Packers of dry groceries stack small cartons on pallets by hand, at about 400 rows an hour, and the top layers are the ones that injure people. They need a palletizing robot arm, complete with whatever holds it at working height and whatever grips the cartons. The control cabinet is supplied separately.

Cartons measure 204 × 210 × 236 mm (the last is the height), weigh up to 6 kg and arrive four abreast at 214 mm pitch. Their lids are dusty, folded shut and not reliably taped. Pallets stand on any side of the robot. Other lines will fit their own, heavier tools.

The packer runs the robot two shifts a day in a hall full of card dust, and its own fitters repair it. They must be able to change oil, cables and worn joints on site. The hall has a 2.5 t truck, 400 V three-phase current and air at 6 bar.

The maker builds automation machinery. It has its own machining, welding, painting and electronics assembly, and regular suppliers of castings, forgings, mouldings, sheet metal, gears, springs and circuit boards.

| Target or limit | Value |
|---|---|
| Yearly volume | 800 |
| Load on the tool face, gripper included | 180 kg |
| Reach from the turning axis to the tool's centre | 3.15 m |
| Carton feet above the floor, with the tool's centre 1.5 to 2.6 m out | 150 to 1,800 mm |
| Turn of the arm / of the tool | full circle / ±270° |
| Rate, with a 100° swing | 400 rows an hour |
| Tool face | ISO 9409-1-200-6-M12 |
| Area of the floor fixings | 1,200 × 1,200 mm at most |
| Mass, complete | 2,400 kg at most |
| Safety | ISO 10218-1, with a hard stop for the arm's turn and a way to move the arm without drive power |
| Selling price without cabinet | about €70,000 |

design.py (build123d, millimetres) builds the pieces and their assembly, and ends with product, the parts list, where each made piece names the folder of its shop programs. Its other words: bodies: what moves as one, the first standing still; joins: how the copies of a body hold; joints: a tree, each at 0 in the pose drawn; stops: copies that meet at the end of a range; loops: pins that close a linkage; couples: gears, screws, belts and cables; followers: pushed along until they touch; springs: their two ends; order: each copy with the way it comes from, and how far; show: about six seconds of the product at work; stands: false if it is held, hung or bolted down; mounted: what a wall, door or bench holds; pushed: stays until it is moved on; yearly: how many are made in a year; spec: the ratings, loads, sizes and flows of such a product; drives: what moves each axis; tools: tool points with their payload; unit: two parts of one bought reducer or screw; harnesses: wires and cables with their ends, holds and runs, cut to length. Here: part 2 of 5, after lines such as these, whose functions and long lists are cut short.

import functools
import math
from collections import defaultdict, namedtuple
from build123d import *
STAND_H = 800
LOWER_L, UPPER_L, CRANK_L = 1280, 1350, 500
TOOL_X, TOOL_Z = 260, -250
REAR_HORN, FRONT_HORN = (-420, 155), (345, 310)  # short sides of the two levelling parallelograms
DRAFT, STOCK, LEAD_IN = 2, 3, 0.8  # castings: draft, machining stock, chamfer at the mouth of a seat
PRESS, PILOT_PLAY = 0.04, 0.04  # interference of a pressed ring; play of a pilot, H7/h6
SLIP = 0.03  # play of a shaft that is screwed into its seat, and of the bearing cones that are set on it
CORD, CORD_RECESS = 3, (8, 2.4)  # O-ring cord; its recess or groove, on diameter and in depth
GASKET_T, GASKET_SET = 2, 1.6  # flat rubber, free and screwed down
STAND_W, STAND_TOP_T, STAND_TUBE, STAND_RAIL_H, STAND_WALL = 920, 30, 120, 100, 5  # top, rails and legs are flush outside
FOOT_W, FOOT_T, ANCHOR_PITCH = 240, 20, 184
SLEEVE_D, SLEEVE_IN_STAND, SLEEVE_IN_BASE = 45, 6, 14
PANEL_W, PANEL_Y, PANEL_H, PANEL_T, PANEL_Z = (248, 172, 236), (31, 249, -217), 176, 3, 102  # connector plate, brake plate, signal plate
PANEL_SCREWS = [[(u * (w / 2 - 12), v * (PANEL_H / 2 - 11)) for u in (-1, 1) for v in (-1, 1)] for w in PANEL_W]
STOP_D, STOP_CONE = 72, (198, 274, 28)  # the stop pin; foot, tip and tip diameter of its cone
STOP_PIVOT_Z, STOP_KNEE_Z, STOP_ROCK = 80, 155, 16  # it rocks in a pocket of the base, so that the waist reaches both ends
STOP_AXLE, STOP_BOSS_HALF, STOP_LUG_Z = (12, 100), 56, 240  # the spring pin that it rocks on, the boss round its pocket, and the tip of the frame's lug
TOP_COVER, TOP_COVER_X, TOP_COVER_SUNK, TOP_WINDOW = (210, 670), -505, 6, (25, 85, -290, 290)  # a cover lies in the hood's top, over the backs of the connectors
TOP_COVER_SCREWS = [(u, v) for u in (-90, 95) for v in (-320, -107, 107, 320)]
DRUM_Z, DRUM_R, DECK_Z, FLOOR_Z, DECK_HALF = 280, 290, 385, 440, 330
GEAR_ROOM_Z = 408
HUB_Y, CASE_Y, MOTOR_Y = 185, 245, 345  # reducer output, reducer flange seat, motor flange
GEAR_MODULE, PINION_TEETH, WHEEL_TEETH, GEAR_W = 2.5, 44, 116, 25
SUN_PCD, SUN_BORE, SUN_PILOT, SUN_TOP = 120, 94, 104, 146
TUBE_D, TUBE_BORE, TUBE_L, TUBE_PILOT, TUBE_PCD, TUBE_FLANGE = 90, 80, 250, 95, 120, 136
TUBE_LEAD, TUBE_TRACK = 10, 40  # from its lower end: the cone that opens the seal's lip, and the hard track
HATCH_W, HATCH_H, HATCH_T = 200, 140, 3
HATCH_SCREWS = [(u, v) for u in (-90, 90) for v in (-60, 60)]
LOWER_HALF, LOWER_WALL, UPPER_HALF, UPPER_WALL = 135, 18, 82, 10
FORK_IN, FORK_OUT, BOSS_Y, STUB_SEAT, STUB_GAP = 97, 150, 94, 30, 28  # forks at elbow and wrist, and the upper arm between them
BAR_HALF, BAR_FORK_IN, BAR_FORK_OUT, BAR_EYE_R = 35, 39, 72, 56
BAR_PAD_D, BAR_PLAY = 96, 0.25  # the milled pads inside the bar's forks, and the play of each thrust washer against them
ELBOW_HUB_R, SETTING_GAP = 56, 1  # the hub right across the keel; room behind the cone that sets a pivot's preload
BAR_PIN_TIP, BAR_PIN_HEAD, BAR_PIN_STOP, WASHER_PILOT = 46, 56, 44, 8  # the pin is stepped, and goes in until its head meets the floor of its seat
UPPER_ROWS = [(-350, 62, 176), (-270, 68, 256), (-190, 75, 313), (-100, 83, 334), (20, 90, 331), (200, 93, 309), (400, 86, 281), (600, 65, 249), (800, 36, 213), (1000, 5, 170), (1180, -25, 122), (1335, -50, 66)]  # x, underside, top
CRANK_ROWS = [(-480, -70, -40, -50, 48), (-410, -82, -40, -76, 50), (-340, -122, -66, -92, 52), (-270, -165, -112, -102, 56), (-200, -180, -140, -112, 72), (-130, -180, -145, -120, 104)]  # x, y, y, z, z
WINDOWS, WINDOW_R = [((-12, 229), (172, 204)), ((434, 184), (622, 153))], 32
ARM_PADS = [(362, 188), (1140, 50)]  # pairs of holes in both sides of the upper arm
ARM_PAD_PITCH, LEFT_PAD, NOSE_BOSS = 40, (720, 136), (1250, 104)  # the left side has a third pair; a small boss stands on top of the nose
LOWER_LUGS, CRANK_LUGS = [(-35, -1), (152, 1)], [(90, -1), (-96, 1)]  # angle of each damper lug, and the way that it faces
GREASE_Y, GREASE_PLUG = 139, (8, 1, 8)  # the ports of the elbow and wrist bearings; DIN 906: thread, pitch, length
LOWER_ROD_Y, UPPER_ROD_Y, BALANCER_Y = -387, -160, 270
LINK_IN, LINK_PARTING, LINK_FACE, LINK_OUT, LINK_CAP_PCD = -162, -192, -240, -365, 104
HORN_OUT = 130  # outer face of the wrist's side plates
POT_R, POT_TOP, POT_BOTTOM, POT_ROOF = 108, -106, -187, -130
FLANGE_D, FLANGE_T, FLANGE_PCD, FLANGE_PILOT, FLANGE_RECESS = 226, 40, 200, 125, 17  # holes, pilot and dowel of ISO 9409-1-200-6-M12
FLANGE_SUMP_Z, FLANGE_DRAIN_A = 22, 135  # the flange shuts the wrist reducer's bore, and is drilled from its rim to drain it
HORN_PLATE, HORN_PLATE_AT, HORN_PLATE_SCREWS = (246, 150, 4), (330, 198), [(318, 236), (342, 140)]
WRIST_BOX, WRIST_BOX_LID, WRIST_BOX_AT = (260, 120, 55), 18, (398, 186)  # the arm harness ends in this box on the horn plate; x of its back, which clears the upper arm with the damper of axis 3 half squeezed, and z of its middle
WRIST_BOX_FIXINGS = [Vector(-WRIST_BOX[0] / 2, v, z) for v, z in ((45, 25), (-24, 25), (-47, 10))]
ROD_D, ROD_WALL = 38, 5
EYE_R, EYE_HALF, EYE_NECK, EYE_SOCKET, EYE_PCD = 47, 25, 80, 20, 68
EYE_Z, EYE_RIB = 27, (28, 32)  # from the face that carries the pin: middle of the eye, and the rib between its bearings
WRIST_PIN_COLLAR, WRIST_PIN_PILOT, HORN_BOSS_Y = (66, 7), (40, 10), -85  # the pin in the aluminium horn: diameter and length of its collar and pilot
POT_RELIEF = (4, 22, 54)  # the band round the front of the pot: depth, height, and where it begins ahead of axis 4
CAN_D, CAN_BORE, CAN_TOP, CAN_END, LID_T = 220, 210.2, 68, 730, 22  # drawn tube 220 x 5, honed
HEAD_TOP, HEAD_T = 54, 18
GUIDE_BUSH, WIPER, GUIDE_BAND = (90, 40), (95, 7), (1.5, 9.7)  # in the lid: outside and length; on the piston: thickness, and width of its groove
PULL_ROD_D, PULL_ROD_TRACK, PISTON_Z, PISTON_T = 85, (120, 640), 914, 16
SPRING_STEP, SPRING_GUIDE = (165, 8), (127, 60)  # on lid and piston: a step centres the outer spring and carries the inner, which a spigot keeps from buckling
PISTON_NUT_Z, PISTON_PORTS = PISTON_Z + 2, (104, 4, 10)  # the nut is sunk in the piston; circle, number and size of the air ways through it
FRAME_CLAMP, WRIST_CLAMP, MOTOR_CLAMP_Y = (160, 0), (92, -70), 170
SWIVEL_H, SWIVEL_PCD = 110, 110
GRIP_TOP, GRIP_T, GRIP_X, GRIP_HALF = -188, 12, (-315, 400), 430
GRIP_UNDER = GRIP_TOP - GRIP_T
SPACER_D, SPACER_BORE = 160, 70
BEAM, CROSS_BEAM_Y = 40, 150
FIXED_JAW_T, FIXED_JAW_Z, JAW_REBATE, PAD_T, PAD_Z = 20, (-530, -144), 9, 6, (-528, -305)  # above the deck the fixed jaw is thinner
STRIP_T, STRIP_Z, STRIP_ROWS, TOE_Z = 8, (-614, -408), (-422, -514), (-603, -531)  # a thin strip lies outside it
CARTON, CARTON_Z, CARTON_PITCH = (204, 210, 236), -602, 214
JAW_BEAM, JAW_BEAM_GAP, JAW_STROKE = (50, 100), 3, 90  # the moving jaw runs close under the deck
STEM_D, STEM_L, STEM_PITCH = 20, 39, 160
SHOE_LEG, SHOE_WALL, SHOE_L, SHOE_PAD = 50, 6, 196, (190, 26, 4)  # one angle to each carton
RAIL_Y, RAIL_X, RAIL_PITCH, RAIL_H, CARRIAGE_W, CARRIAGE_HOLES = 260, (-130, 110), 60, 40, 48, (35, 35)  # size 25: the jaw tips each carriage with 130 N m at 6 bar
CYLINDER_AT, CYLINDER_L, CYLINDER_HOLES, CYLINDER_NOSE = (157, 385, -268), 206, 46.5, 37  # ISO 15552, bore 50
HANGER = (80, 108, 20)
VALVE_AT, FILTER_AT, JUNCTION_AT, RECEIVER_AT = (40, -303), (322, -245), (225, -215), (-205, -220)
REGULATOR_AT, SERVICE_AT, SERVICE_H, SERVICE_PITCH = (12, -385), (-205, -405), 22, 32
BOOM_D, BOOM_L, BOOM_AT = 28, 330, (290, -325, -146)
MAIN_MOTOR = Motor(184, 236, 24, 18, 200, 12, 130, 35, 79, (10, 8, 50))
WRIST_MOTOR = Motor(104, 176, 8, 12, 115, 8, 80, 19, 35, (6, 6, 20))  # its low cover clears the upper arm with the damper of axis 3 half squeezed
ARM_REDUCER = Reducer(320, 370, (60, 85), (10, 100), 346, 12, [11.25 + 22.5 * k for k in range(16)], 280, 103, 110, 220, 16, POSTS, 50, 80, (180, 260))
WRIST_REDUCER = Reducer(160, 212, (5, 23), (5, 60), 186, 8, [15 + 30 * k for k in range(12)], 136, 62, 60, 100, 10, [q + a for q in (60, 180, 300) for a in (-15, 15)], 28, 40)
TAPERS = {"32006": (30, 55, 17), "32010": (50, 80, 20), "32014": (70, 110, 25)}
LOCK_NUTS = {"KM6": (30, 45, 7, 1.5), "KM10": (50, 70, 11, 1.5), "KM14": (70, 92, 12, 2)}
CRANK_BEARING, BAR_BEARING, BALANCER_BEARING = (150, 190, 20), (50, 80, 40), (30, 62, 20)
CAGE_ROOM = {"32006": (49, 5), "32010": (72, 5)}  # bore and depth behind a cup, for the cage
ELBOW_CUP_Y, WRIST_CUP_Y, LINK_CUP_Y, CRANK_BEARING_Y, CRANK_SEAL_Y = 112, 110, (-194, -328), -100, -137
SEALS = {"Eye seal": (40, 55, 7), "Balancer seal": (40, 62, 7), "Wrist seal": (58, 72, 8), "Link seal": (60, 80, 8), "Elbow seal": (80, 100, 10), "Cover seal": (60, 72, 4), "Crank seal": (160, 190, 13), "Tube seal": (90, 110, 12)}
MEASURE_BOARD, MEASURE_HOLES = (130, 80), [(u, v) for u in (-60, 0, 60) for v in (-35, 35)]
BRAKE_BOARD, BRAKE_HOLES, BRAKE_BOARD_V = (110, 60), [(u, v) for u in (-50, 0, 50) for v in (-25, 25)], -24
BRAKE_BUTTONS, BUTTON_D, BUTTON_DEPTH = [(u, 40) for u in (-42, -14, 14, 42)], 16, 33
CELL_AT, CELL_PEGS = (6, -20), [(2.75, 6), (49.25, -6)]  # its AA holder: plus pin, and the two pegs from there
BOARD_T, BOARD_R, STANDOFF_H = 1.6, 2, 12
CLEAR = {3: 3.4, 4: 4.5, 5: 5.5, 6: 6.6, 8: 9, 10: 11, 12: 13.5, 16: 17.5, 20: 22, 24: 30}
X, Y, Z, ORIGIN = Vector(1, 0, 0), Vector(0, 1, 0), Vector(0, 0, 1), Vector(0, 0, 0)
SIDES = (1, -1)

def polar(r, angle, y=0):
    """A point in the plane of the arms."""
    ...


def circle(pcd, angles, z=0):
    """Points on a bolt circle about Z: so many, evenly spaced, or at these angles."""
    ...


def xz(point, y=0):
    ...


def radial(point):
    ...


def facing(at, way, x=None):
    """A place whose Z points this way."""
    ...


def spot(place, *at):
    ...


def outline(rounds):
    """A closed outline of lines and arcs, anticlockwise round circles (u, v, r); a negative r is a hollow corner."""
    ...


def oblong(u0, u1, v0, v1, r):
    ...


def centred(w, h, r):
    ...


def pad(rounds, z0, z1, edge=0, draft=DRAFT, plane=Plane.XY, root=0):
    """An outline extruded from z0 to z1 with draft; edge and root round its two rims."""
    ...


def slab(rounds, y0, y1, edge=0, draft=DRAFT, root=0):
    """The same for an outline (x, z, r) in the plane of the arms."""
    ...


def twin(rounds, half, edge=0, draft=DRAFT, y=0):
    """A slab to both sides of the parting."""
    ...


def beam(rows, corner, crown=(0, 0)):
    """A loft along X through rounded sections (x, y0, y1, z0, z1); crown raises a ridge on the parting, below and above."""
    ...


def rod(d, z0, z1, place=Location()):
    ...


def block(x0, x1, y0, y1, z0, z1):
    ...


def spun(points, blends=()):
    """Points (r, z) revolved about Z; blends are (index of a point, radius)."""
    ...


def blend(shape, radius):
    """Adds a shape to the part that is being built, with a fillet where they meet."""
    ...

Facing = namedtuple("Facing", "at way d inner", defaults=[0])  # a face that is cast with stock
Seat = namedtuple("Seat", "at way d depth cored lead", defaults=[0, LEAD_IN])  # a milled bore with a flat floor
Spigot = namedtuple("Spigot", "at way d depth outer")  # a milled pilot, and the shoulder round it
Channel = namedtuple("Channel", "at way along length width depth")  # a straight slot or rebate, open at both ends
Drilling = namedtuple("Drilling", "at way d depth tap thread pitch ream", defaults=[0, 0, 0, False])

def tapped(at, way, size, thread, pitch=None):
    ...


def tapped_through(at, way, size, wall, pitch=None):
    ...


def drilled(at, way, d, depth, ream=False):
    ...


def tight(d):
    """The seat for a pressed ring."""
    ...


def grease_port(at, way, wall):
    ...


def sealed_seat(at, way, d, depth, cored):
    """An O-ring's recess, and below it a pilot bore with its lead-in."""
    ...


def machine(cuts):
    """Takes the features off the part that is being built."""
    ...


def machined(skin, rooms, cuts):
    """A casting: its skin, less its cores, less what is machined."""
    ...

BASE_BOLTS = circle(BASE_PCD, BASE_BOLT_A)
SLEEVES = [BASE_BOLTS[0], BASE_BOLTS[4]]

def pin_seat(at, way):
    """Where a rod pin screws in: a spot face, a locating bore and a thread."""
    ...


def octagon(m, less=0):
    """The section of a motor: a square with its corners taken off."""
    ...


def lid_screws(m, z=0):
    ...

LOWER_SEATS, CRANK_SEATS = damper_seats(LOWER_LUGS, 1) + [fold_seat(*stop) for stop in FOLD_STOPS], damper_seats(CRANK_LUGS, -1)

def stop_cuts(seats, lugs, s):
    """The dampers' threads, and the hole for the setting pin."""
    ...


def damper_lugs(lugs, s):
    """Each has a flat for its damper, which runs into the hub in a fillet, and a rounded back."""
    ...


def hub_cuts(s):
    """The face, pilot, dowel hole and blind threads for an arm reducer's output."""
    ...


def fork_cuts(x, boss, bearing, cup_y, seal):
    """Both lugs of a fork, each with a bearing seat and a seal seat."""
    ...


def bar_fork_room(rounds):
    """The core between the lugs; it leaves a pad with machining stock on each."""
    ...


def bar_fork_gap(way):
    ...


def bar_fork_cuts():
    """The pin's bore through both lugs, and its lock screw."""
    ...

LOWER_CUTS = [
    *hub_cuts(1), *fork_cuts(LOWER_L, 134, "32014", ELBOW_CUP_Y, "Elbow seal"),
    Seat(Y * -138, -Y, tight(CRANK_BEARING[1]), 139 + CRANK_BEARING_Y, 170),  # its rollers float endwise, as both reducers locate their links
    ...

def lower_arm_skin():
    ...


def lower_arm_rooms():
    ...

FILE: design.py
def make_lower_arm():
    return machined(lower_arm_skin(), lower_arm_rooms(), LOWER_CUTS)


CRANK_VENTS = [drilled(polar(166, a, y - HUB_Y), -Y, 9, 46 - y) for a, y in ((30, 4), (-50, 4), (115, 2), (-121, 2))]
FORK_DRAINS = [drilled((x, y, z), -Z, 9, 76) for x, z in ((-390, -84), (-325, -92)) for y in (-20, 20)]  # they also hold the casting while its fork is faced
CRANK_CUTS = [
    *hub_cuts(-1),
    Spigot(Y * CRANK_BEARING_Y, Y, CRANK_BEARING[0] + PRESS / 2, CRANK_BEARING[2], 174),
    Spigot(Y * (CRANK_BEARING_Y - CRANK_BEARING[2]), Y, SEALS["Crank seal"][0], 19, 174),
    *stop_cuts(CRANK_SEATS, CRANK_LUGS, -1),
    *CRANK_VENTS, *FORK_DRAINS,
]


@functools.cache
def crank_skin():
    with BuildPart() as part:
        add(slab([(0, 0, 190)], -141, 4 - HUB_Y, 8, root=4))
        add(slab([(0, 0, ARM_REDUCER.carrier / 2 + 3)], 10 - HUB_Y, -HUB_Y))
        add(slab([(0, 0, 84)], -145, CRANK_BEARING_Y))
        blend(beam(CRANK_ROWS, 12), 12)
        blend(twin([(-CRANK_L, 0, BAR_EYE_R + 2), (-390, -50, 34), (-325, -62, 30), (-325, -10, 30)], BAR_FORK_OUT, 8), 12)
        add(damper_lugs(CRANK_LUGS, -1))
    return part.part


def crank_rooms():
    return [bar_fork_room([(-580, -75, 12), (-470, -75, 12), (-400, -52, -20), (-270, 8, 12), (-270, 90, 12), (-580, 90, 12)]), twin([(0, 0, 50)], 65, y=-150)]


def make_crank():
    return machined(crank_skin(), crank_rooms(), [*CRANK_CUTS, bar_fork_gap(Z), *bar_fork_cuts()])


BAR_VENTS = [drilled((x, -14, z), -Y, 9, 30) for x in (130, LOWER_L - 130) for z in (-9, 9)]
BAR_CUTS = [*[Facing(Vector(x, s * BAR_HALF, 0), Y * s, 2 * BAR_EYE_R, 68) for s in SIDES for x in (0, LOWER_L)],
            *[Seat(Vector(x, s * BAR_HALF, 0), Y * s, BAR_BEARING[1] - PRESS / 2, depth, 68) for s, depth in zip(SIDES, (BAR_HALF + BAR_BEARING[2] / 2, WASHER_PILOT + 2)) for x in (0, LOWER_L)], *BAR_VENTS]


def parallel_bar_skin():
    with BuildPart() as part:
        add(twin([(30, 0, 42), (LOWER_L / 2, -10, 42), (LOWER_L - 30, 0, 42), (LOWER_L / 2, 10, 42)], 30, 10))
        blend([twin([(x, 0, BAR_EYE_R)], BAR_HALF) for x in (0, LOWER_L)], 5)
        add([slab([(100, 0, 26), (LOWER_L / 2, -8, 26), (LOWER_L - 100, 0, 26), (LOWER_L / 2, 8, 26)], s * 31, s * 14, 6, 15) for s in SIDES], mode=Mode.SUBTRACT)
        add([slab([(x, 0, 37)], s * (BAR_HALF + STOCK + 1), 0) for s in SIDES for x in (0, LOWER_L)], mode=Mode.SUBTRACT)
    return part.part


def make_parallel_bar():
    return machined(parallel_bar_skin(), [], BAR_CUTS)


# ================================================================ upper arm
STUBS = {"elbow": (0, 70, 36), "wrist": (UPPER_L, 50, 30)}  # place along the arm, seat, thread (pitch 2)
UPPER_VENTS = [drilled((x, s * (UPPER_HALF + 3), z - ARM_PAD_PITCH / 2), Y * s, 9, UPPER_WALL + 5) for x, z in ARM_PADS for s in SIDES]
KEEL_HOLES = [drilled((x, 0, z), Z, 9, UPPER_WALL + 8) for x, z in ((-100, 335), (200, 310))]  # they hold the casting while its fork is faced
UPPER_CUTS = [
    *[Facing(Vector(x, s * BOSS_Y, 0), Y * s, seat + 36, 16) for x, seat, _ in STUBS.values() for s in SIDES],
    *[Seat(Vector(x, s * BOSS_Y, 0), Y * s, seat, STUB_SEAT, 18) for x, seat, _ in STUBS.values() for s in SIDES],
    *[tapped_through((x, s * (BOSS_Y - STUB_SEAT), 0), Y * s, thread, BOSS_Y - STUB_SEAT - STUB_GAP, 2) for x, _, thread in STUBS.values() for s in SIDES],
    *[tapped_through((x, s * (UPPER_HALF + 3), z + ARM_PAD_PITCH / 2), Y * s, 10, UPPER_WALL + 3) for x, z in ARM_PADS for s in SIDES],
    *[tapped_through(xz(LEFT_PAD, UPPER_HALF + 3) + Z * s * ARM_PAD_PITCH / 2, Y, 10, UPPER_WALL + 3) for s in SIDES],
    tapped_through(xz(NOSE_BOSS), Z, 8, 18),
    bar_fork_gap(-Z), *bar_fork_cuts(), *UPPER_VENTS, *KEEL_HOLES,
]


@functools.cache
def upper_arm_skin():
    with BuildPart() as part:
        add(beam([(x, -UPPER_HALF, UPPER_HALF, low, top) for x, low, top in UPPER_ROWS], 34, (3, 5)))
        add(twin([(0, 0, 68), (160, -22, -84), (266, 96, 22), (60, 124, 22), (-345, 140, 26), (-350, 50, 40), (-160, -72, -88)], BOSS_Y - 2, 9))  # keel
        add(twin([(-CRANK_L, 0, BAR_EYE_R + 2), (-320, 45, 45), (-335, 112, 48)], BAR_FORK_OUT, 10))  # tail
        add(twin([(1300, 10, 52), (UPPER_L, 0, 56)], UPPER_HALF + 4, 12))  # nose
        add([twin([(x, 0, seat / 2 + 18)], BOSS_Y) for x, seat, _ in STUBS.values()])
        add([twin([(x, z - ARM_PAD_PITCH / 2, 19), (x, z + ARM_PAD_PITCH / 2, 19)], UPPER_HALF + 3, 2) for x, z in ARM_PADS])
        add(slab([(LEFT_PAD[0], LEFT_PAD[1] + s * ARM_PAD_PITCH / 2, 19) for s in (-1, 1)], 0, UPPER_HALF + 3, 2))
        add(Pos(xz(NOSE_BOSS)) * twin(oblong(-11, 11, -14, 0, 4), 11, 3))
    return part.part


@functools.cache
def upper_arm_rooms():
    half = UPPER_HALF - UPPER_WALL
    with BuildPart() as room:
        add(beam([(x, -half, half, low + UPPER_WALL, top - UPPER_WALL - (4 if x < -150 else 0)) for x, low, top in UPPER_ROWS], 25, (3, 5)))
        add(block(-400, -325, -100, 100, 0, 300), mode=Mode.SUBTRACT)
        add(twin([(-335, 56, 22), (-200, 8, -24), (-140, -90, 22), (170, -90, 22), (215, 40, 22), (215, 130, 22), (-335, 125, 22)], half - 4, 12))
        add(bar_fork_room([(-590, -80, 12), (-300, -80, 12), (-290, 110, 12), (-376, 126, -4), (-394, 190, 12), (-590, 190, 12)]))
        add(twin([(1290, -100, 20), (1430, -100, 20), (1430, 130, 20), (1290, 130, 20)], half - 12, 14))
        add([slab([(UPPER_L, 0, 42)], s * BOSS_Y, s * STUB_GAP, 8) for s in SIDES], mode=Mode.SUBTRACT)
        # The hub makes one beam of both elbow shafts, which the balancer's full pull tilts by 1.1 minutes of arc in their bearings.
        rim = [(ELBOW_HUB_R, half - 4), (ELBOW_HUB_R + 9, half - 4), (ELBOW_HUB_R + 9, BOSS_Y), (0, BOSS_Y)]
        add(facing(ORIGIN, Y) * spun([*[(r, -y) for r, y in rim[::-1]], *rim], [(3, 8), (4, 8)]), mode=Mode.SUBTRACT)
    windows = [twin([(*a, WINDOW_R), (*b, WINDOW_R)], UPPER_HALF + 40) for a, b in WINDOWS]
    return [room.part, *windows, *[twin([(x, 0, thread / 2 - 3.5)], BOSS_Y + 25, draft=1) for x, _, thread in STUBS.values()]]


def make_upper_arm():
    return machined(upper_arm_skin(), upper_arm_rooms(), UPPER_CUTS)


# ================================================================ levelling link
LINK_CORNERS = [(8, 10, 50), (*FRONT_HORN, 48), (*REAR_HORN, 42)]
LINK_PINS = [(xz(REAR_HORN, LOWER_ROD_Y + EYE_Z), -Y), (xz(FRONT_HORN, UPPER_ROD_Y - EYE_Z), Y)]
LINK_VENTS = [drilled((x, LINK_FACE + 10, z), -Y, 9, 16) for x, z in ((-300, 145), (-215, 115), (165, 195), (225, 252))]
LINK_CUTS = [
    *[cut for pin in LINK_PINS for cut in pin_seat(*pin)],
    Facing(Y * LINK_OUT, -Y, 122, 56),
    Seat(Y * LINK_OUT, -Y, tight(TAPERS["32010"][1]), LINK_CUP_Y[1] - LINK_OUT, 56),
    Seat(Y * LINK_IN, Y, tight(TAPERS["32010"][1]), LINK_IN - LINK_CUP_Y[0], 60),
    *[Seat(Y * y, Y * s, *CAGE_ROOM["32010"], 56, 0) for y, s in zip(LINK_CUP_Y, SIDES)],
    *[tapped(spot(facing(Y * LINK_OUT, -Y), p), -Y, 6, 14) for p in circle(LINK_CAP_PCD, 6)],
    *LINK_VENTS,
]


def buttress(less, y0, y1):
    """The pyramid that carries the link's long hub."""
    foot = [(0, 4, 50), (92, 110, 30), (84, 246, 30), (-150, 200, 30), (-130, 74, 30)]
    crest = [(0, -4, 46), (20, 4, 30), (12, 26, 30), (-14, 24, 30), (-21, 2, 30)]
    share = lambda y: (y - LINK_FACE) / (LINK_OUT + 14 - LINK_FACE)
    level = lambda y: [(a[0] + (b[0] - a[0]) * share(y), a[1] + (b[1] - a[1]) * share(y), a[2] + (b[2] - a[2]) * share(y) - less) for a, b in zip(foot, crest)]
    return Solid.make_loft([Plane.XZ.offset(-y) * outline(level(y)) for y in (y0, y1)], True)


@functools.cache
def link_skin():
    with BuildPart() as part:
        add(slab(LINK_CORNERS, LINK_PARTING, LINK_FACE, 8))
        add([slab(rounds, LINK_FACE - 1, LINK_FACE + 10, 4, 20) for rounds in ([(-335, 146, 16), (-200, 94, 16), (-212, 190, 16)], [(152, 160, 16), (268, 268, 16), (148, 262, 16)])], mode=Mode.SUBTRACT)
        add(buttress(0, LINK_FACE + 2, LINK_OUT + 14))
        add([slab([(0, 0, 66)], LINK_PARTING, y) for y in (LINK_OUT, LINK_IN)])
        blend(slab([(*REAR_HORN, 33)], LINK_PARTING, LINK_PINS[0][0].Y, draft=1.5), 2)
        add(slab([(*FRONT_HORN, 33)], LINK_PARTING, LINK_PINS[1][0].Y))
    return part.part


@functools.cache
def link_rooms():
    """The hollow back, and the way through the hub."""
    with BuildPart() as hollow:
        add(slab([(u, v, r - 16) for u, v, r in LINK_CORNERS], LINK_PARTING + 1, LINK_FACE + 22, 5))
        add(buttress(22, LINK_FACE + 2, LINK_FACE - 50))
        add(slab([(0, 4, 27), (92, 110, 7), (84, 246, 7), (-150, 200, 7), (-130, 74, 7)], LINK_FACE + 24, LINK_FACE + 1))
        add([slab([(u, v, r)], LINK_FACE - 60, LINK_PARTING + 2) for u, v, r in ((0, 0, 72), (*FRONT_HORN, 44), (*REAR_HORN, 44))], mode=Mode.SUBTRACT)
    hub = slab([(0, 0, 33)], LINK_PARTING, LINK_OUT - 30, draft=1.5).fuse(slab([(0, 0, 33)], LINK_PARTING, LINK_IN + 30))
    return [hollow.part, slab([(*REAR_HORN, 20)], LINK_PARTING + 1, LINK_PARTING - 70, 8, 4), hub]


def make_link():
    return machined(link_skin(), link_rooms(), LINK_CUTS)


BALANCER_SEAT = (EYE_Z - BALANCER_BEARING[2] / 2, EYE_Z + BALANCER_BEARING[2] / 2)  # from the face that carries the pin
EYE_FACE_CUTS = [*[Facing(Z * s * EYE_HALF, Z * s, 2 * EYE_R - 10, 40) for s in SIDES], *[tapped(p, Z, 5, 11) for p in circle(EYE_PCD, 3, EYE_HALF)]]
TAPER_BORE = [Seat(Z * EYE_HALF, Z, tight(TAPERS["32006"][1]), EYE_Z + EYE_HALF - EYE_RIB[1], 42), Seat(Z * (EYE_RIB[1] - EYE_Z), Z, *CAGE_ROOM["32006"], 42, 0),
              Seat(Z * -EYE_HALF, -Z, tight(TAPERS["32006"][1]), EYE_RIB[0] - EYE_Z + EYE_HALF, 42)]
# The stiff balancer hangs on self-aligning bearings, so that nothing skews its rod in the bush.
SPHERICAL_BORE = [Seat(Z * EYE_HALF, Z, TAPERS["32006"][1], EYE_HALF, 42), Seat(Z * -EYE_HALF, -Z, tight(BALANCER_BEARING[1]), EYE_HALF + BALANCER_BEARING[2] / 2, 42)]
ROD_SOCKET = Seat(X * EYE_NECK, X, ROD_D + 0.2, EYE_SOCKET)
EYE_CUTS, PULL_EYE_CUTS = [*EYE_FACE_CUTS, *TAPER_BORE, ROD_SOCKET], [*EYE_FACE_CUTS, *SPHERICAL_BORE, ROD_SOCKET]
CAN_EYE_CUTS = [*EYE_FACE_CUTS, *SPHERICAL_BORE, Seat(X * (HEAD_TOP + STOCK), X, 116, STOCK, 0, 0)]


def eye_core():
    return [pad([(0, 0, 22.5)], s * (EYE_HALF + STOCK + 1), 0) for s in SIDES]


def rod_eye_skin():
    with BuildPart() as part:
        add([pad([(0, 0, EYE_R)], 0, s * EYE_HALF, 4) for s in SIDES])
        add(facing(ORIGIN, X, Vector(0, 1, 1)) * spun([(0, 30), (22, 30), (23.5, EYE_NECK - 1), (20, EYE_NECK), (0, EYE_NECK + 1)]))
        add(Solid.make_loft([Plane.YZ.offset(x) * Wire.make_ellipse(wide, high) for x, wide, high in ((28, 37, 21), (44, 27.5, 21.5), (66, 22.5, 22))]))  # the neck flares into the eye
        add(eye_core(), mode=Mode.SUBTRACT)
    return part.part


def make_rod_eye():
    return machined(rod_eye_skin(), [], EYE_CUTS)


def make_pull_eye():
    return machined(rod_eye_skin(), [], PULL_EYE_CUTS)


def can_eye_skin():
    """The same eye on a flat foot, which is welded to the balancer's head."""
    with BuildPart() as part:
        add([pad([(0, 0, EYE_R), *[(HEAD_TOP + STOCK - 6, v, 6) for v in (-42, 42)]], 0, s * EYE_HALF, 4) for s in SIDES])
        add(eye_core(), mode=Mode.SUBTRACT)
    return part.part


def make_can_eye():
    return machined(can_eye_skin(), [], CAN_EYE_CUTS)


# ================================================================ wrist housing
WRIST_PIN = xz(FRONT_HORN, UPPER_ROD_Y + EYE_Z)
WRIST_PIN_SEAT = WRIST_PIN + Y * WRIST_PIN_COLLAR[1]
POT = Vector(TOOL_X, 0, 0)
SHELF_X, SHELF_Z, STAY_SCREWS = 128, (-172, -140), (-14, 14)  # the bridge behind the pot carries the swivel's stay
WRIST_OIL_PORTS = [POT + p for p in circle(122, (0, 180), POT_TOP)]
WRIST_DRAINS = [drilled((144, s * 66, SHELF_Z[1]), Z, 8, 34) for s in SIDES]
HORN_HOLES = [tapped_through(xz(p, -FORK_IN), Y, 8, HORN_OUT - FORK_IN) for p in HORN_PLATE_SCREWS]
WRIST_PORTS = [grease_port(polar(54.5, 100, s * GREASE_Y), polar(1, 100), 15) for s in SIDES]
ZERO_FORK_D = 6  # with axis 4 at 0, a two-pin gauge enters the housing and the tool flange
WRIST_CUTS = [
    Facing(POT + Z * POT_BOTTOM, -Z, 2 * POT_R, WRIST_REDUCER.body - 8),
    *sealed_seat(POT + Z * POT_BOTTOM, -Z, WRIST_REDUCER.body, 40, WRIST_REDUCER.body - 8),
    Facing(POT + Z * POT_TOP, Z, 140, WRIST_MOTOR.pilot - 8),
    *sealed_seat(POT + Z * POT_TOP, Z, WRIST_MOTOR.pilot, 7, WRIST_MOTOR.pilot - 8),
    *fork_cuts(0, 110, "32010", WRIST_CUP_Y, "Wrist seal"),
    Seat(xz(FRONT_HORN, -HORN_OUT), -Y, WRIST_PIN_COLLAR[0] + 1, WRIST_PIN_SEAT.Y + HORN_OUT, 0, 0), Seat(WRIST_PIN_SEAT, -Y, WRIST_PIN_PILOT[0], WRIST_PIN_PILOT[1] + 1),
    tapped_through(WRIST_PIN_SEAT + Y * (WRIST_PIN_PILOT[1] + 1), -Y, 30, HORN_BOSS_Y - WRIST_PIN_SEAT.Y - WRIST_PIN_PILOT[1] - 1, 2),
    *[tapped(POT + p, -Z, 8, 24) for p in circle(WRIST_REDUCER.pcd, WRIST_REDUCER.angles, POT_BOTTOM)],
    *[tapped(POT + p, Z, 8, 15) for p in circle(WRIST_MOTOR.pcd, 4, POT_TOP)],
    *[tapped_through(p, Z, 10, POT_TOP - POT_ROOF, 1) for p in WRIST_OIL_PORTS],
    *[tapped((SHELF_X, y, sum(SHELF_Z) / 2), -X, 6, 14) for y in STAY_SCREWS],
    tapped(xz(WRIST_CLAMP, FORK_IN), -Y, 8, 16),
    drilled((TOOL_X, -HORN_OUT, sum(SHELF_Z) / 2), -Y, ZERO_FORK_D, 12, True),
    *WRIST_DRAINS, *HORN_HOLES, *WRIST_PORTS,
]


@functools.cache
def wrist_skin():
    horn = [(0, 0, 54), (165, -130, 30), (225, -156, 22), (304, -156, 22), (*FRONT_HORN, 47), (100, 62, -48)]
    depth, height, start = POT_RELIEF
    relief = Pos(TOOL_X, 0, POT_BOTTOM) * (block(start, POT_R + 1, -FORK_IN, FORK_IN, -1, height) - rod(2 * (POT_R - depth), -1, height))
    with BuildPart() as part:
        add(slab(horn, -FORK_IN, -HORN_OUT, 10, root=4))
        add(slab([(186, -88, 18), (284, -90, 18), (324, 182, 18), (292, 196, 18), (186, 16, 18)], -HORN_OUT - 1, 10 - HORN_OUT, 4, 25), mode=Mode.SUBTRACT)
        add(slab([(0, 0, 54), (160, -146, 28), (262, -150, 24)], FORK_IN, HORN_OUT, 10, root=4))
        add([slab([(0, 0, 56)], s * FORK_IN, s * FORK_OUT) for s in SIDES])
        add([slab([(0, 0, 52), (74, -42, 22)], s * (HORN_OUT - 11), s * (FORK_OUT - 4), 5, 25) for s in SIDES])  # the bosses run out into the side plates
        add(slab([(*FRONT_HORN, 33)], HORN_BOSS_Y, 10 - HORN_OUT))
        blend(pad([(TOOL_X, 0, POT_R)], POT_BOTTOM, POT_TOP - 9, 8, 0), 12)
        add(relief, mode=Mode.SUBTRACT)
        add(pad([(TOOL_X, 0, 70)], POT_TOP - 14, POT_TOP, draft=0))
        add(pad(oblong(SHELF_X, TOOL_X + 20, -112, 112, 12), *SHELF_Z, 4, 0, root=4))
    return part.part


def wrist_rooms():
    return [pad([(TOOL_X, 0, WRIST_REDUCER.body / 2 - 4)], POT_BOTTOM - 9, POT_ROOF, 4, 0), rod(WRIST_MOTOR.pilot - 8, POT_ROOF - 5, POT_TOP + 9, Pos(POT))]


def make_wrist_housing():
    return machined(wrist_skin(), wrist_rooms(), WRIST_CUTS)


# ================================================================ turned pieces
# Along Z from start: steps (diameter, to z) outside and inside, threads (d, pitch, from, to), drilled features,
# a hexagon socket in the far end (across flats, depth), and a milled hexagon (across flats, from, to).
Turned = namedtuple("Turned", "start outside inside threads cuts socket hexagon", defaults=[()] * 5)
EDGE = 0.6  # chamfer of turned ends and shoulders


def profile(start, steps, sign=1):
    """The points (r, z) of a stepped shaft (sign 1) or bore (-1), with its outer corners chamfered; a third number makes a step a cone."""
    points, z, air = [], start, -sign * math.inf
    starts, ends = [air, *[s[0] for s in steps], air], [air, *[(s[2:] or s)[0] for s in steps], air]
    relief = lambda k: sign > 0 and 0 < k <= len(steps) and ends[k - 1] > starts[k] < starts[k + 1]
    groove = lambda k: relief(k) and ends[k - 1] == starts[k + 1]
    for k, (d, end, *_) in enumerate(steps, 1):
        r0, r1 = d / 2, ends[k] / 2
        points += [(r0 - sign * EDGE, z), (r0, z + EDGE)] if d and sign * (d - ends[k - 1]) > 0 and not groove(k - 1) else [(r0, z)] * (d != ends[k - 1])
        points += [(r1, end - EDGE), (r1 - sign * EDGE, end)] if d and sign * (ends[k] - starts[k + 1]) > 0 and not relief(k + 1) else [(r1, end)]
        z = end
    return points


def turned(t):
    outside = profile(t.start, t.outside)
    inside = profile(t.start, t.inside or [(0, t.outside[-1][1])], -1)
    with BuildPart() as part:
        with BuildSketch(Plane.XZ):
            Polygon(*outside, *inside[::-1], align=None)
        revolve(axis=Axis.Z)
        machine([*t.cuts, *socket_hole(t)])
        if t.socket:
            with BuildSketch(Plane.XY.offset(t.outside[-1][1])):
                RegularPolygon(t.socket[0] / 2, 6, major_radius=False)
            extrude(amount=-t.socket[1], mode=Mode.SUBTRACT)
        if t.hexagon:
            flats, z0, z1 = t.hexagon
            with BuildSketch(Plane.XY.offset(z0)):
                Circle(flats)
                RegularPolygon(flats / 2, 6, major_radius=False, mode=Mode.SUBTRACT)
            extrude(amount=z1 - z0, mode=Mode.SUBTRACT)
    return part.part


def socket_hole(t):
    """It leaves room for the broach's chips."""
    return [drilled(Z * t.outside[-1][1], Z, t.socket[0] - 0.1, t.socket[1] + 4)] if t.socket else []


def stub_end(which, seal, collar_end):
    """The thread, relief and seat with which a stub shaft screws into the upper arm, and the collar that carries the seal."""
    (_, seat, thread), shoulder, collar = STUBS[which], BOSS_Y - STUB_SEAT, SEALS[seal][0]
    return [(thread, shoulder - 4), (thread - 3, shoulder), (seat - SLIP, BOSS_Y + 1), (collar, collar_end - 2), (collar, collar_end, collar - 1)]


def stub_thread(which):
    return (STUBS[which][2], 2, STUB_GAP + 2, BOSS_Y - STUB_SEAT - 4)


def nut_thread(nut, seat):
    d, _, width, pitch = LOCK_NUTS[nut]
    return (d, pitch, seat + width + 2, seat - 3)

def spring_seats(z):
    return [(SPRING_GUIDE[0], z - SPRING_STEP[1]), (SPRING_STEP[0], z)]


EYE_CONE, EYE_NUT = EYE_RIB[0] - TAPERS["32006"][2], EYE_RIB[1] + TAPERS["32006"][2]
ELBOW_NUT, WRIST_NUT, LINK_NUT = ELBOW_CUP_Y + TAPERS["32014"][2], WRIST_CUP_Y + TAPERS["32010"][2], TAPERS["32010"][2] - LINK_CUP_Y[1]
BALANCER_PIN, CAN_WALL, EYE_FLOOR = BALANCER_Y - EYE_Z, (CAN_D - CAN_BORE) / 2, EYE_NECK - EYE_SOCKET
BAND_ROOT, BAND_Z = CAN_BORE - 2 * GUIDE_BAND[0] - 0.1, PISTON_Z + (PISTON_T - GUIDE_BAND[1]) / 2
BUSH_Z = CAN_END - WIPER[1] - GUIDE_BUSH[1] - 2
JAW_X = GRIP_X[0] + PAD_T + CARTON[0] + SHOE_PAD[2]  # face of the jaw beam and of its shoes
COUPLER_L = CYLINDER_AT[0] - CYLINDER_NOSE - JAW_STROKE - JAW_X - JAW_BEAM[0]
FLANGE_SCREWS = [60 * k for k in range(6)]
LID_SCREWS, BREATHERS, LID_SEAT = circle(CAN_D, 6, CAN_END - LID_T / 2), circle(160, (90, 270), HEAD_TOP), CAN_END - LID_T

# Pins in iron are tightened to 350 N m (100 kN), the wrist shafts to 700, the link and balancer shafts to 1500 (260 kN).
# The balancer's full pull would open the shoulder of its pin under 50 kN of preload, and that of its shaft under 120.
PIN_END, PIN_THREAD = [(20, -19), (16.4, -14), (30 - SLIP, 0)], (20, 2.5, -40, -19)
ROD_PIN = Turned(-40, [*PIN_END, (40, EYE_CONE), (30, EYE_NUT + 9)], (), [PIN_THREAD, nut_thread("KM6", EYE_NUT)], socket=(17, 14))
FOOT_PIN = Turned(-40, [*PIN_END, (40, BALANCER_SEAT[0]), (30, BALANCER_SEAT[1] + 9)], (), [PIN_THREAD, nut_thread("KM6", BALANCER_SEAT[1])], socket=(17, 14))
# In the aluminium horn 350 N m give 60 kN: 29 MPa under the collar and 37 in the thread. The rod's peak of 14 kN would open the collar under 40 kN.
WRIST_PIN_TIP, WRIST_PIN_NECK = WRIST_PIN.Y - HORN_BOSS_Y, -WRIST_PIN_COLLAR[1] - WRIST_PIN_PILOT[1]
WRIST_ROD_PIN = Turned(WRIST_PIN_TIP, [(30, WRIST_PIN_NECK - 4), (27, WRIST_PIN_NECK), (WRIST_PIN_PILOT[0] - SLIP, -WRIST_PIN_COLLAR[1]), (WRIST_PIN_COLLAR[0], 0), *ROD_PIN.outside[3:]], (),
                       [(30, 2, WRIST_PIN_TIP, WRIST_PIN_NECK - 4), nut_thread("KM6", EYE_NUT)], socket=(17, 14))
# In each fork one cone is clamped against its shaft's collar, and so places the arm sideways; the nut of the other then sets the preload.
LINK_SHAFT = Turned(STUB_GAP + 2, [*stub_end("elbow", "Elbow seal", ELBOW_CUP_Y - SETTING_GAP), (70 - SLIP, ELBOW_NUT + 14), (60, -LINK_CUP_Y[0] - TAPERS["32010"][2]), (50, LINK_NUT + 13)], (),
                    [stub_thread("elbow"), nut_thread("KM14", ELBOW_NUT), nut_thread("KM10", LINK_NUT)], socket=(27, 24))
BALANCER_SHAFT = Turned(STUB_GAP + 2, [*stub_end("elbow", "Elbow seal", ELBOW_CUP_Y), (70 - SLIP, ELBOW_NUT + 14), (60, BALANCER_PIN), *[(d, BALANCER_PIN + z) for d, z in FOOT_PIN.outside[3:]]], (),
                        [stub_thread("elbow"), nut_thread("KM14", ELBOW_NUT), nut_thread("KM6", BALANCER_PIN + BALANCER_SEAT[1])], hexagon=(50, BALANCER_PIN - 20, BALANCER_PIN))
WRIST_SHAFT, WRIST_LOCATING_SHAFT = (Turned(STUB_GAP + 2, [*stub_end("wrist", "Wrist seal", WRIST_CUP_Y - gap), (50 - SLIP, WRIST_NUT + 13)], (),
                                            [stub_thread("wrist"), nut_thread("KM10", WRIST_NUT)], socket=(22, 18)) for gap in (SETTING_GAP, 0))
BAR_PIN = Turned(1 - BAR_FORK_OUT, [(BAR_PIN_TIP + PRESS, -BAR_HALF), (BAR_PIN_TIP + PRESS, 8 - BAR_HALF, BAR_BEARING[0] + PRESS / 2), (BAR_BEARING[0] + PRESS / 2, BAR_PIN_STOP), (BAR_PIN_HEAD + PRESS, BAR_FORK_OUT - 1)],
                 cuts=[tapped(Z * (BAR_FORK_OUT - 1), Z, 20, 30)])
THRUST_WASHER = Turned(BAR_BEARING[2] / 2 + 0.2, [(60, BAR_HALF - WASHER_PILOT), (BAR_BEARING[1] + PRESS, BAR_HALF), (BAR_PAD_D - 2, BAR_FORK_IN - BAR_PLAY)],
                       [(BAR_BEARING[0] + 0.5, BAR_FORK_IN - BAR_PLAY)])  # its hub backs the inner ring while the pin is pressed in
EYE_CAP = Turned(-2, [(54.9, 0), (80, 5), (54, 11)], [(48, 8), (0, 11)], cuts=[drilled(p, Z, CLEAR[5], 6) for p in circle(EYE_PCD, 3, 5)])
ELBOW_COVER = Turned(-6, [(TAPERS["32014"][1] + PRESS, 0), (130, 8), (90, 10)], [(98, 3), (64, 5), (tight(SEALS["Cover seal"][1]), 10)])
LINK_CAP = Turned(-3, [(79.9, 0), (122, 10)], [(72, 4), (0, 10)], cuts=[drilled(p, Z, CLEAR[6], 11) for p in circle(LINK_CAP_PCD, 6, 10)])
WRIST_CAP = Turned(-6, [(TAPERS["32010"][1] + PRESS, 0), (108, 7)], [(72, 2), (0, 7)])
FLANGE_DRAIN = [Drilling(p, radial(p), 7, (FLANGE_D - WRIST_REDUCER.spigot) / 2 + 1, GREASE_PLUG[0], 12, GREASE_PLUG[1]) for p in circle(FLANGE_D, [FLANGE_DRAIN_A], FLANGE_SUMP_Z + 2.5)]
TOOL_FLANGE = Turned(0, [(FLANGE_D, FLANGE_T - 8), (150, FLANGE_T)],
                     [(FLANGE_PILOT, FLANGE_RECESS), (0, FLANGE_SUMP_Z), (WRIST_REDUCER.spigot, FLANGE_T - CORD_RECESS[1]), (WRIST_REDUCER.spigot + CORD_RECESS[0], FLANGE_T)], cuts=[
    *FLANGE_DRAIN,
    *[tapped(p, -Z, 12, 22) for p in circle(FLANGE_PCD, FLANGE_SCREWS)], drilled(circle(FLANGE_PCD, [30], FLANGE_T - 8)[0], Z, 12, FLANGE_T - 4, True),
    *[drilled(p, Z, CLEAR[10], FLANGE_T - FLANGE_RECESS + 1) for p in circle(WRIST_REDUCER.out_pcd, WRIST_REDUCER.out_angles, FLANGE_T)], drilled((0, -FLANGE_D / 2, 16), -Y, ZERO_FORK_D, 12, True)])
CABLE_TUBE = Turned(-TUBE_L, [(TUBE_D - 3, TUBE_LEAD - TUBE_L, TUBE_D), (TUBE_D, TUBE_TRACK - TUBE_L), (TUBE_D, TUBE_TRACK + 7 - TUBE_L, TUBE_D + 2),
                              (TUBE_D + 2, GEAR_ROOM_Z - FLOOR_Z), (TUBE_PILOT - PILOT_PLAY, 0), (TUBE_FLANGE, 8)],
                    [(TUBE_BORE + 3, 3 - TUBE_L, TUBE_BORE), (TUBE_BORE, -4), (TUBE_BORE, 4, TUBE_BORE + 5), (TUBE_BORE + 5, 8, TUBE_BORE + 13)],
                    cuts=[drilled(p, Z, CLEAR[6], 9) for p in circle(TUBE_PCD, 3, 8)])  # both mouths are flared for the harness
# It holds the drive's peak. A crash at full speed and reach bends it over the pocket's knee, and it is then renewed.
STOP_PIN = Turned(-20, [(STOP_D, STOP_CONE[0] - STOP_PIVOT_Z), (STOP_D, STOP_CONE[1] - STOP_PIVOT_Z, STOP_CONE[2])], cuts=[drilled(X * STOP_D / 2, X, STOP_AXLE[0], STOP_D + 1)])
GUIDE_SLEEVE = Turned(-SLEEVE_IN_STAND, [(SLEEVE_D - 0.15, SLEEVE_IN_BASE)], [(CLEAR[24], SLEEVE_IN_BASE)])
CAN_HEAD = Turned(HEAD_TOP, [(CAN_D - 24, CAN_TOP - 2, CAN_D), (CAN_D, CAN_TOP), (CAN_BORE - 0.2, HEAD_TOP + HEAD_T)],
                  cuts=[tapped_through(p, -Z, 16, HEAD_T, 1.5) for p in BREATHERS])  # two jacking screws in place of the breathers hold the piston while the balancer is fitted or taken off
CAN_LID = Turned(LID_SEAT - SPRING_GUIDE[1], [*spring_seats(LID_SEAT), (CAN_BORE - 0.2, CAN_END)], [(GUIDE_BUSH[0] + 15, BUSH_Z - 1), (tight(GUIDE_BUSH[0]), CAN_END - WIPER[1]), (tight(WIPER[0]), CAN_END)],
                 cuts=[tapped(p - radial(p) * CAN_WALL, radial(p), 10, 20) for p in LID_SCREWS])
PISTON = Turned(PISTON_Z - SPRING_GUIDE[1], [*spring_seats(PISTON_Z), (CAN_BORE - 1, BAND_Z), (BAND_ROOT, BAND_Z + GUIDE_BAND[1]), (CAN_BORE - 1, PISTON_Z + PISTON_T)], [(50.1, PISTON_NUT_Z), (84, PISTON_Z + PISTON_T)],
                cuts=[drilled(p, Z, PISTON_PORTS[2], PISTON_T + SPRING_GUIDE[1] + 1) for p in circle(*PISTON_PORTS[:2], PISTON_Z + PISTON_T)])
PULL_ROD = Turned(EYE_FLOOR, [(ROD_D, PULL_ROD_TRACK[0]), (PULL_ROD_D - 0.1, PULL_ROD_TRACK[1]), (62, PISTON.start), (50, PISTON_NUT_Z + 13)], (), [nut_thread("KM10", PISTON_NUT_Z)])  # its neck clears the cheek with the damper half squeezed
COUPLER = Turned(0, [(28, COUPLER_L)], cuts=[tapped(ORIGIN, -Z, 16, 34, 1.5), tapped(Z * COUPLER_L, Z, 10, 20)])
JAW_STEM = Turned(0, [(STEM_D, STEM_L)], cuts=[drilled(Z * STEM_L, Z, 8.4, STEM_L + 1)])
SPACER = Turned(GRIP_TOP, [(SPACER_D, -SWIVEL_H)], [(SPACER_BORE, -SWIVEL_H)], cuts=[drilled(p, Z, CLEAR[12], 2 - SWIVEL_H - GRIP_TOP) for p in circle(SWIVEL_PCD, 6, -SWIVEL_H)])
PINION = Turned(0, [(GEAR_MODULE * (PINION_TEETH + 2), GEAR_W + 1), (56, MAIN_MOTOR.out - 7)], [(MAIN_MOTOR.shaft, MAIN_MOTOR.out - 7)])
CENTRE_GEAR = Turned(0, [(GEAR_MODULE * (WHEEL_TEETH + 2), GEAR_W)], [(SUN_PILOT, GEAR_W)], cuts=[drilled(p, Z, CLEAR[6], GEAR_W + 1) for p in circle(SUN_PCD, 6, GEAR_W)])
BACKLASH, KEYWAY_TO = 0.1, MAIN_MOTOR.shaft / 2 + 3.3  # DIN 6885 keyway


def make_rod_pin():
    return turned(ROD_PIN)


def make_wrist_rod_pin():
    return turned(WRIST_ROD_PIN)


def make_balancer_pin():
    return turned(FOOT_PIN)


def make_link_shaft():
    return turned(LINK_SHAFT)


def make_balancer_shaft():
    return turned(BALANCER_SHAFT)


def make_wrist_shaft():
    return turned(WRIST_SHAFT)


def make_wrist_locating_shaft():
    return turned(WRIST_LOCATING_SHAFT)


def make_bar_pin():
    return turned(BAR_PIN)


def make_thrust_washer():
    return turned(THRUST_WASHER)


def make_eye_cap():
    return turned(EYE_CAP)


def make_elbow_cover():
    return turned(ELBOW_COVER)


def make_link_cap():
    return turned(LINK_CAP)


def make_wrist_cap():
    return turned(WRIST_CAP)


def make_tool_flange():
    return turned(TOOL_FLANGE)


def make_cable_tube():
    return turned(CABLE_TUBE)


def make_stop_pin():
    return turned(STOP_PIN)


def make_guide_sleeve():
    return turned(GUIDE_SLEEVE)


def make_can_head():
    return turned(CAN_HEAD)


def make_can_lid():
    return turned(CAN_LID)


def make_piston():
    return turned(PISTON)


def make_pull_rod():
    return turned(PULL_ROD)


def make_coupler():
    return turned(COUPLER)


def make_jaw_stem():
    return turned(JAW_STEM)


def make_spacer():
    return turned(SPACER)


def involute(teeth):
    """The section of a 20 degree spur gear, with a tooth on X."""
    pitch, pressure = GEAR_MODULE * teeth / 2, math.radians(20)
    base, root, tip = pitch * math.cos(pressure), pitch - 1.25 * GEAR_MODULE, pitch + 1.2 * GEAR_MODULE
    roll = lambda r: math.tan(math.acos(min(base / r, 1))) - math.acos(min(base / r, 1))
    half = lambda r: (math.pi * GEAR_MODULE / 2 - BACKLASH) / (2 * pitch) + roll(pitch) - roll(r)
    at = lambda r, k, s: Vector(r * math.cos(math.tau * k / teeth + s * half(r)), r * math.sin(math.tau * k / teeth + s * half(r)))
    return Face(Wire([e for k in range(teeth) for e in (
        Edge.make_three_point_arc(*(at(r, k, -1) for r in (root, pitch, tip))), Edge.make_line(at(tip, k, -1), at(tip, k, 1)),
        Edge.make_three_point_arc(*(at(r, k, 1) for r in (tip, pitch, root))), Edge.make_line(at(root, k, 1), at(root, k + 1, -1)))]))


def make_pinion():
    with BuildPart() as part:
        add(turned(PINION))
        extrude(involute(PINION_TEETH), MAIN_MOTOR.out, both=True, mode=Mode.INTERSECT)
        Box(KEYWAY_TO, MAIN_MOTOR.key[0], 2 * MAIN_MOTOR.out, align=(Align.MIN, Align.CENTER, Align.CENTER), mode=Mode.SUBTRACT)
    return part.part


def make_centre_gear():
    with BuildPart() as part:
        add(turned(CENTRE_GEAR))
        extrude(involute(WHEEL_TEETH), 2 * GEAR_W, both=True, mode=Mode.INTERSECT)
    return part.part


# ================================================================ cut plates: they lie on z = 0
Plate = namedtuple("Plate", "rounds thickness cuts windows", defaults=[(), ()])


def holes(points, d, thickness):
    return [drilled((*tuple(p)[:2], thickness), Z, d, thickness + 1) for p in points]


def plate(p):
    with BuildPart() as part:
        with BuildSketch():
            add(Face(outline(p.rounds)))
            for window in p.windows:
                add(Face(outline(window)), mode=Mode.SUBTRACT)
        extrude(amount=p.thickness)
        machine(p.cuts)
    return part.part


def square(pitch, across=None):
    return [(u * pitch / 2, v * (across or pitch) / 2) for u in SIDES for v in SIDES]


POWER_AT, EARTH_AT = (83, 0), (10, -46)  # on the connector plate; the power socket stands upright
SIGNAL_AT, AIR_AT = (-83, -36), (-45, -44)  # on the signal plate
POWER_SCREWS = [(POWER_AT[0] + u, POWER_AT[1] + v) for u, v in square(32, 130)]
ENTRY = (120, 60)  # cut-out for the cable entry in the board hatch; the plugs pass through it, and the fingers that seat them
BRAKE_POSTS = [(u, v + BRAKE_BOARD_V) for u, v in BRAKE_HOLES]
SIDE_BEAM_X = GRIP_X[0] + BEAM / 2
SIDE_SCREWS, JAW_SCREWS, CROSS_SCREWS = (-390, -200, 0, 200, 390), (-350, -240, -80, 80, 240, 350), (-240, -90, 90, 230, 370)
RAIL_SCREWS = [RAIL_X[0] + RAIL_PITCH * (k + 0.5) for k in range(4)]
HANGER_X = (CYLINDER_AT[0] - HANGER[2] / 2, CYLINDER_AT[0] + CYLINDER_L + HANGER[2] / 2)
HANGER_SCREWS = [(x, s * CYLINDER_AT[1] + v) for x in HANGER_X for s in SIDES for v in (-25, 25)]
UNIT_FEET = {"Valve island": (VALVE_AT, 104, 0), "Filter regulator": (FILTER_AT, 0, 42), "Junction box": (JUNCTION_AT, 50, 0), "Air receiver": (RECEIVER_AT, 0, 32), "Boom clamp": (BOOM_AT[:2], 0, 32),
             "Clamp regulator": (REGULATOR_AT, 88, 0), "Service block": (SERVICE_AT, 54, 0)}
unit_screws = lambda name: [(UNIT_FEET[name][0][0] + s * UNIT_FEET[name][1], UNIT_FEET[name][0][1] + s * UNIT_FEET[name][2]) for s in SIDES]
CARTON_Y = [CARTON_PITCH * (k - 1.5) for k in range(4)]
STEM_Y = [y + s * STEM_PITCH / 2 for y in CARTON_Y for s in (-1, 1)]
STRIP_SCREWS = [(y, z) for y in SIDE_SCREWS for z in STRIP_ROWS]
JAW_MID_Z, JAW_UNDER = (GRIP_UNDER - JAW_BEAM_GAP - JAW_BEAM[1] * k for k in (0.5, 1))
SHOE_Z = JAW_UNDER - STEM_L

STAND_TOP = Plate(centred(STAND_W, STAND_W, 2 * STAND_WALL), STAND_TOP_T, [
    *[Seat(p + Z * STAND_TOP_T, Z, SLEEVE_D, SLEEVE_IN_STAND) for p in SLEEVES], *[tapped_through(p + Z * STAND_TOP_T, Z, 24, STAND_TOP_T) for p in BASE_BOLTS],
    *holes(square(300), 9, STAND_TOP_T)], [[(0, 0, 150)]])
STAND_FOOT = Plate(centred(FOOT_W, FOOT_W, 12), FOOT_T, holes(square(ANCHOR_PITCH), 22, FOOT_T))
CONNECTOR_PLATE = Plate(centred(PANEL_W[0], PANEL_H, 4), PANEL_T, [*holes([*PANEL_SCREWS[0], EARTH_AT], CLEAR[6], PANEL_T), *holes(POWER_SCREWS, CLEAR[4], PANEL_T)],
                        [[(POWER_AT[0] + u, POWER_AT[1] + v, r) for u, v, r in centred(36, 112, 3)]])
SIGNAL_PLATE = Plate(centred(PANEL_W[2], PANEL_H, 4), PANEL_T, [*holes(PANEL_SCREWS[2], CLEAR[6], PANEL_T), *holes([SIGNAL_AT], 25.2, PANEL_T), *holes([AIR_AT], 16.2, PANEL_T)])
BRAKE_PLATE = Plate(centred(PANEL_W[1], PANEL_H, 4), PANEL_T, [*holes(PANEL_SCREWS[1], CLEAR[6], PANEL_T), *holes(BRAKE_POSTS, CLEAR[3], PANEL_T), *holes(BRAKE_BUTTONS, BUTTON_D + 0.2, PANEL_T)])
BRAKE_GASKET = Plate(BRAKE_PLATE.rounds, GASKET_T, holes(PANEL_SCREWS[1], CLEAR[6], GASKET_T), [centred(126, 126, 14)])
BASE_COVER = Plate(centred(*TOP_COVER, 12), PANEL_T, holes(TOP_COVER_SCREWS, CLEAR[6], PANEL_T))
BASE_GASKET = Plate(BASE_COVER.rounds, GASKET_T, holes(TOP_COVER_SCREWS, CLEAR[6], GASKET_T), [oblong(-75, *TOP_WINDOW[1:], 14)])
BOARD_HATCH = Plate(centred(HATCH_W, HATCH_H, 8), HATCH_T, holes(HATCH_SCREWS, CLEAR[6], HATCH_T), [centred(*ENTRY, 4)])
HATCH_GASKET = Plate(centred(HATCH_W, HATCH_H, 8), GASKET_T, holes(HATCH_SCREWS, CLEAR[6], GASKET_T), [centred(162, 106, 14)])
MOTOR_GASKET, WRIST_MOTOR_GASKET = (Plate(octagon(m), GASKET_T, holes(lid_screws(m), CLEAR[5], GASKET_T), [[(0, 0, round(m.width / 3))]]) for m in (MAIN_MOTOR, WRIST_MOTOR))
HORN_PLATE_CUT = Plate(centred(*HORN_PLATE[:2], 10), HORN_PLATE[2], [
    *holes([(HORN_PLATE_AT[0] - x, z - HORN_PLATE_AT[1]) for x, z in HORN_PLATE_SCREWS], CLEAR[8], HORN_PLATE[2]), *holes(square(214, 118), 7, HORN_PLATE[2]),
    *holes([(HORN_PLATE_AT[0] - WRIST_BOX_AT[0] - p.Z, WRIST_BOX_AT[1] + p.Y - HORN_PLATE_AT[1]) for p in WRIST_BOX_FIXINGS], CLEAR[6], HORN_PLATE[2])])
SWIVEL_STAY = Plate([(-21, -76, 3), (-15.3, -76, 3), (-9.3, -57, -3), (9.3, -57, -3), (15.3, -76, 3), (21, -76, 3), (19, 7, 5), (-19, 7, 5)], 6, holes([(u, 0) for u in STAY_SCREWS], CLEAR[6], 6))
DECK = Plate(oblong(*GRIP_X, -GRIP_HALF, GRIP_HALF, 6), GRIP_T, [
    *holes(circle(SWIVEL_PCD, 6), CLEAR[12], GRIP_T),
    *holes([*[(SIDE_BEAM_X, y) for y in SIDE_SCREWS], *[(x, s * CROSS_BEAM_Y) for x in CROSS_SCREWS for s in SIDES], *HANGER_SCREWS], CLEAR[8], GRIP_T),
    *[tapped_through((x, s * RAIL_Y, GRIP_T), Z, 6, GRIP_T) for x in RAIL_SCREWS for s in SIDES],
    *[tapped_through((*p, GRIP_T), Z, 6, GRIP_T) for name in UNIT_FEET for p in unit_screws(name)]],
    [oblong(-250, -110, -105, 105, 30), oblong(120, 360, -105, 105, 30), oblong(150, 360, 195, 310, 30), *[oblong(164, 356, s * CYLINDER_AT[1] - 20, s * CYLINDER_AT[1] + 20, 8) for s in SIDES]])
FIXED_JAW = Plate(oblong(-GRIP_HALF, GRIP_HALF, *FIXED_JAW_Z, 12), FIXED_JAW_T, [
    Channel(Y * (GRIP_UNDER + 30), -Z, X, 2 * GRIP_HALF, 60, JAW_REBATE), *holes([(y, GRIP_TOP + BEAM / 2) for y in JAW_SCREWS], CLEAR[8], FIXED_JAW_T),
    *[tapped_through((*p, 0), -Z, 8, FIXED_JAW_T) for p in STRIP_SCREWS]], [oblong(y - 70, y + 70, -290, -225, 20) for y in CARTON_Y])
JAW_STRIP = Plate(oblong(-GRIP_HALF, GRIP_HALF, *STRIP_Z, 6), STRIP_T, holes(STRIP_SCREWS, CLEAR[8], STRIP_T))
JAW_PAD = Plate(oblong(6 - GRIP_HALF, GRIP_HALF - 6, *PAD_Z, 10), PAD_T)
SHOE_PAD_CUT = Plate(centred(*SHOE_PAD[:2], 4), SHOE_PAD[2])
HANGER_PLATE = Plate(oblong(-HANGER[0] / 2, HANGER[0] / 2, GRIP_UNDER - CYLINDER_AT[2] - HANGER[1], GRIP_UNDER - CYLINDER_AT[2], 3), HANGER[2], [
    *holes(square(CYLINDER_HOLES), CLEAR[8], HANGER[2]), *holes([(0, 0)], 40.5, HANGER[2]), *[tapped((u, GRIP_UNDER - CYLINDER_AT[2], HANGER[2] / 2), Y, 8, 22) for u in (-25, 25)]])


def make_stand_top():
    return plate(STAND_TOP)


def make_stand_foot():
    return plate(STAND_FOOT)


def make_connector_plate():
    return plate(CONNECTOR_PLATE)


def make_signal_plate():
    return plate(SIGNAL_PLATE)


def make_brake_plate():
    return plate(BRAKE_PLATE)


def make_brake_gasket():
    return plate(BRAKE_GASKET)


def make_base_cover():
    return plate(BASE_COVER)


def make_base_gasket():
    return plate(BASE_GASKET)


def make_board_hatch():
    return plate(BOARD_HATCH)


def make_hatch_gasket():
    return plate(HATCH_GASKET)


def make_motor_gasket():
    return plate(MOTOR_GASKET)


def make_wrist_motor_gasket():
    return plate(WRIST_MOTOR_GASKET)


def make_horn_plate():
    return plate(HORN_PLATE_CUT)


def make_swivel_stay():
    return plate(SWIVEL_STAY)


def make_deck():
    return plate(DECK)


def make_fixed_jaw():
    return plate(FIXED_JAW)


def make_jaw_pad():
    return plate(JAW_PAD)


def make_jaw_strip():
    return plate(JAW_STRIP)


def make_shoe_pad():
    return plate(SHOE_PAD_CUT)


def make_hanger():
    return plate(HANGER_PLATE)


def make_measurement_board():
    return plate(Plate(centred(*MEASURE_BOARD, BOARD_R), BOARD_T, [*holes(MEASURE_HOLES, 3.2, BOARD_T), *holes([Vector(CELL_AT) + peg for peg in CELL_PEGS], 2.6, BOARD_T)]))


def make_brake_board():
    return plate(Plate(centred(*BRAKE_BOARD, BOARD_R), BOARD_T, holes(BRAKE_HOLES, 3.2, BOARD_T)))


# ================================================================ sawn sections: they lie along Z
Sawn = namedtuple("Sawn", "section start end cuts mitre", defaults=[(), 0])
STAND_BOX = {"type": "box", "w": STAND_TUBE, "h": STAND_TUBE, "wall": STAND_WALL, "r": 2 * STAND_WALL}
RAIL_HALF, LEG_AT, STAND_UNDER = STAND_W / 2 - STAND_TUBE, (STAND_W - STAND_TUBE) / 2, STAND_H - STAND_TOP_T
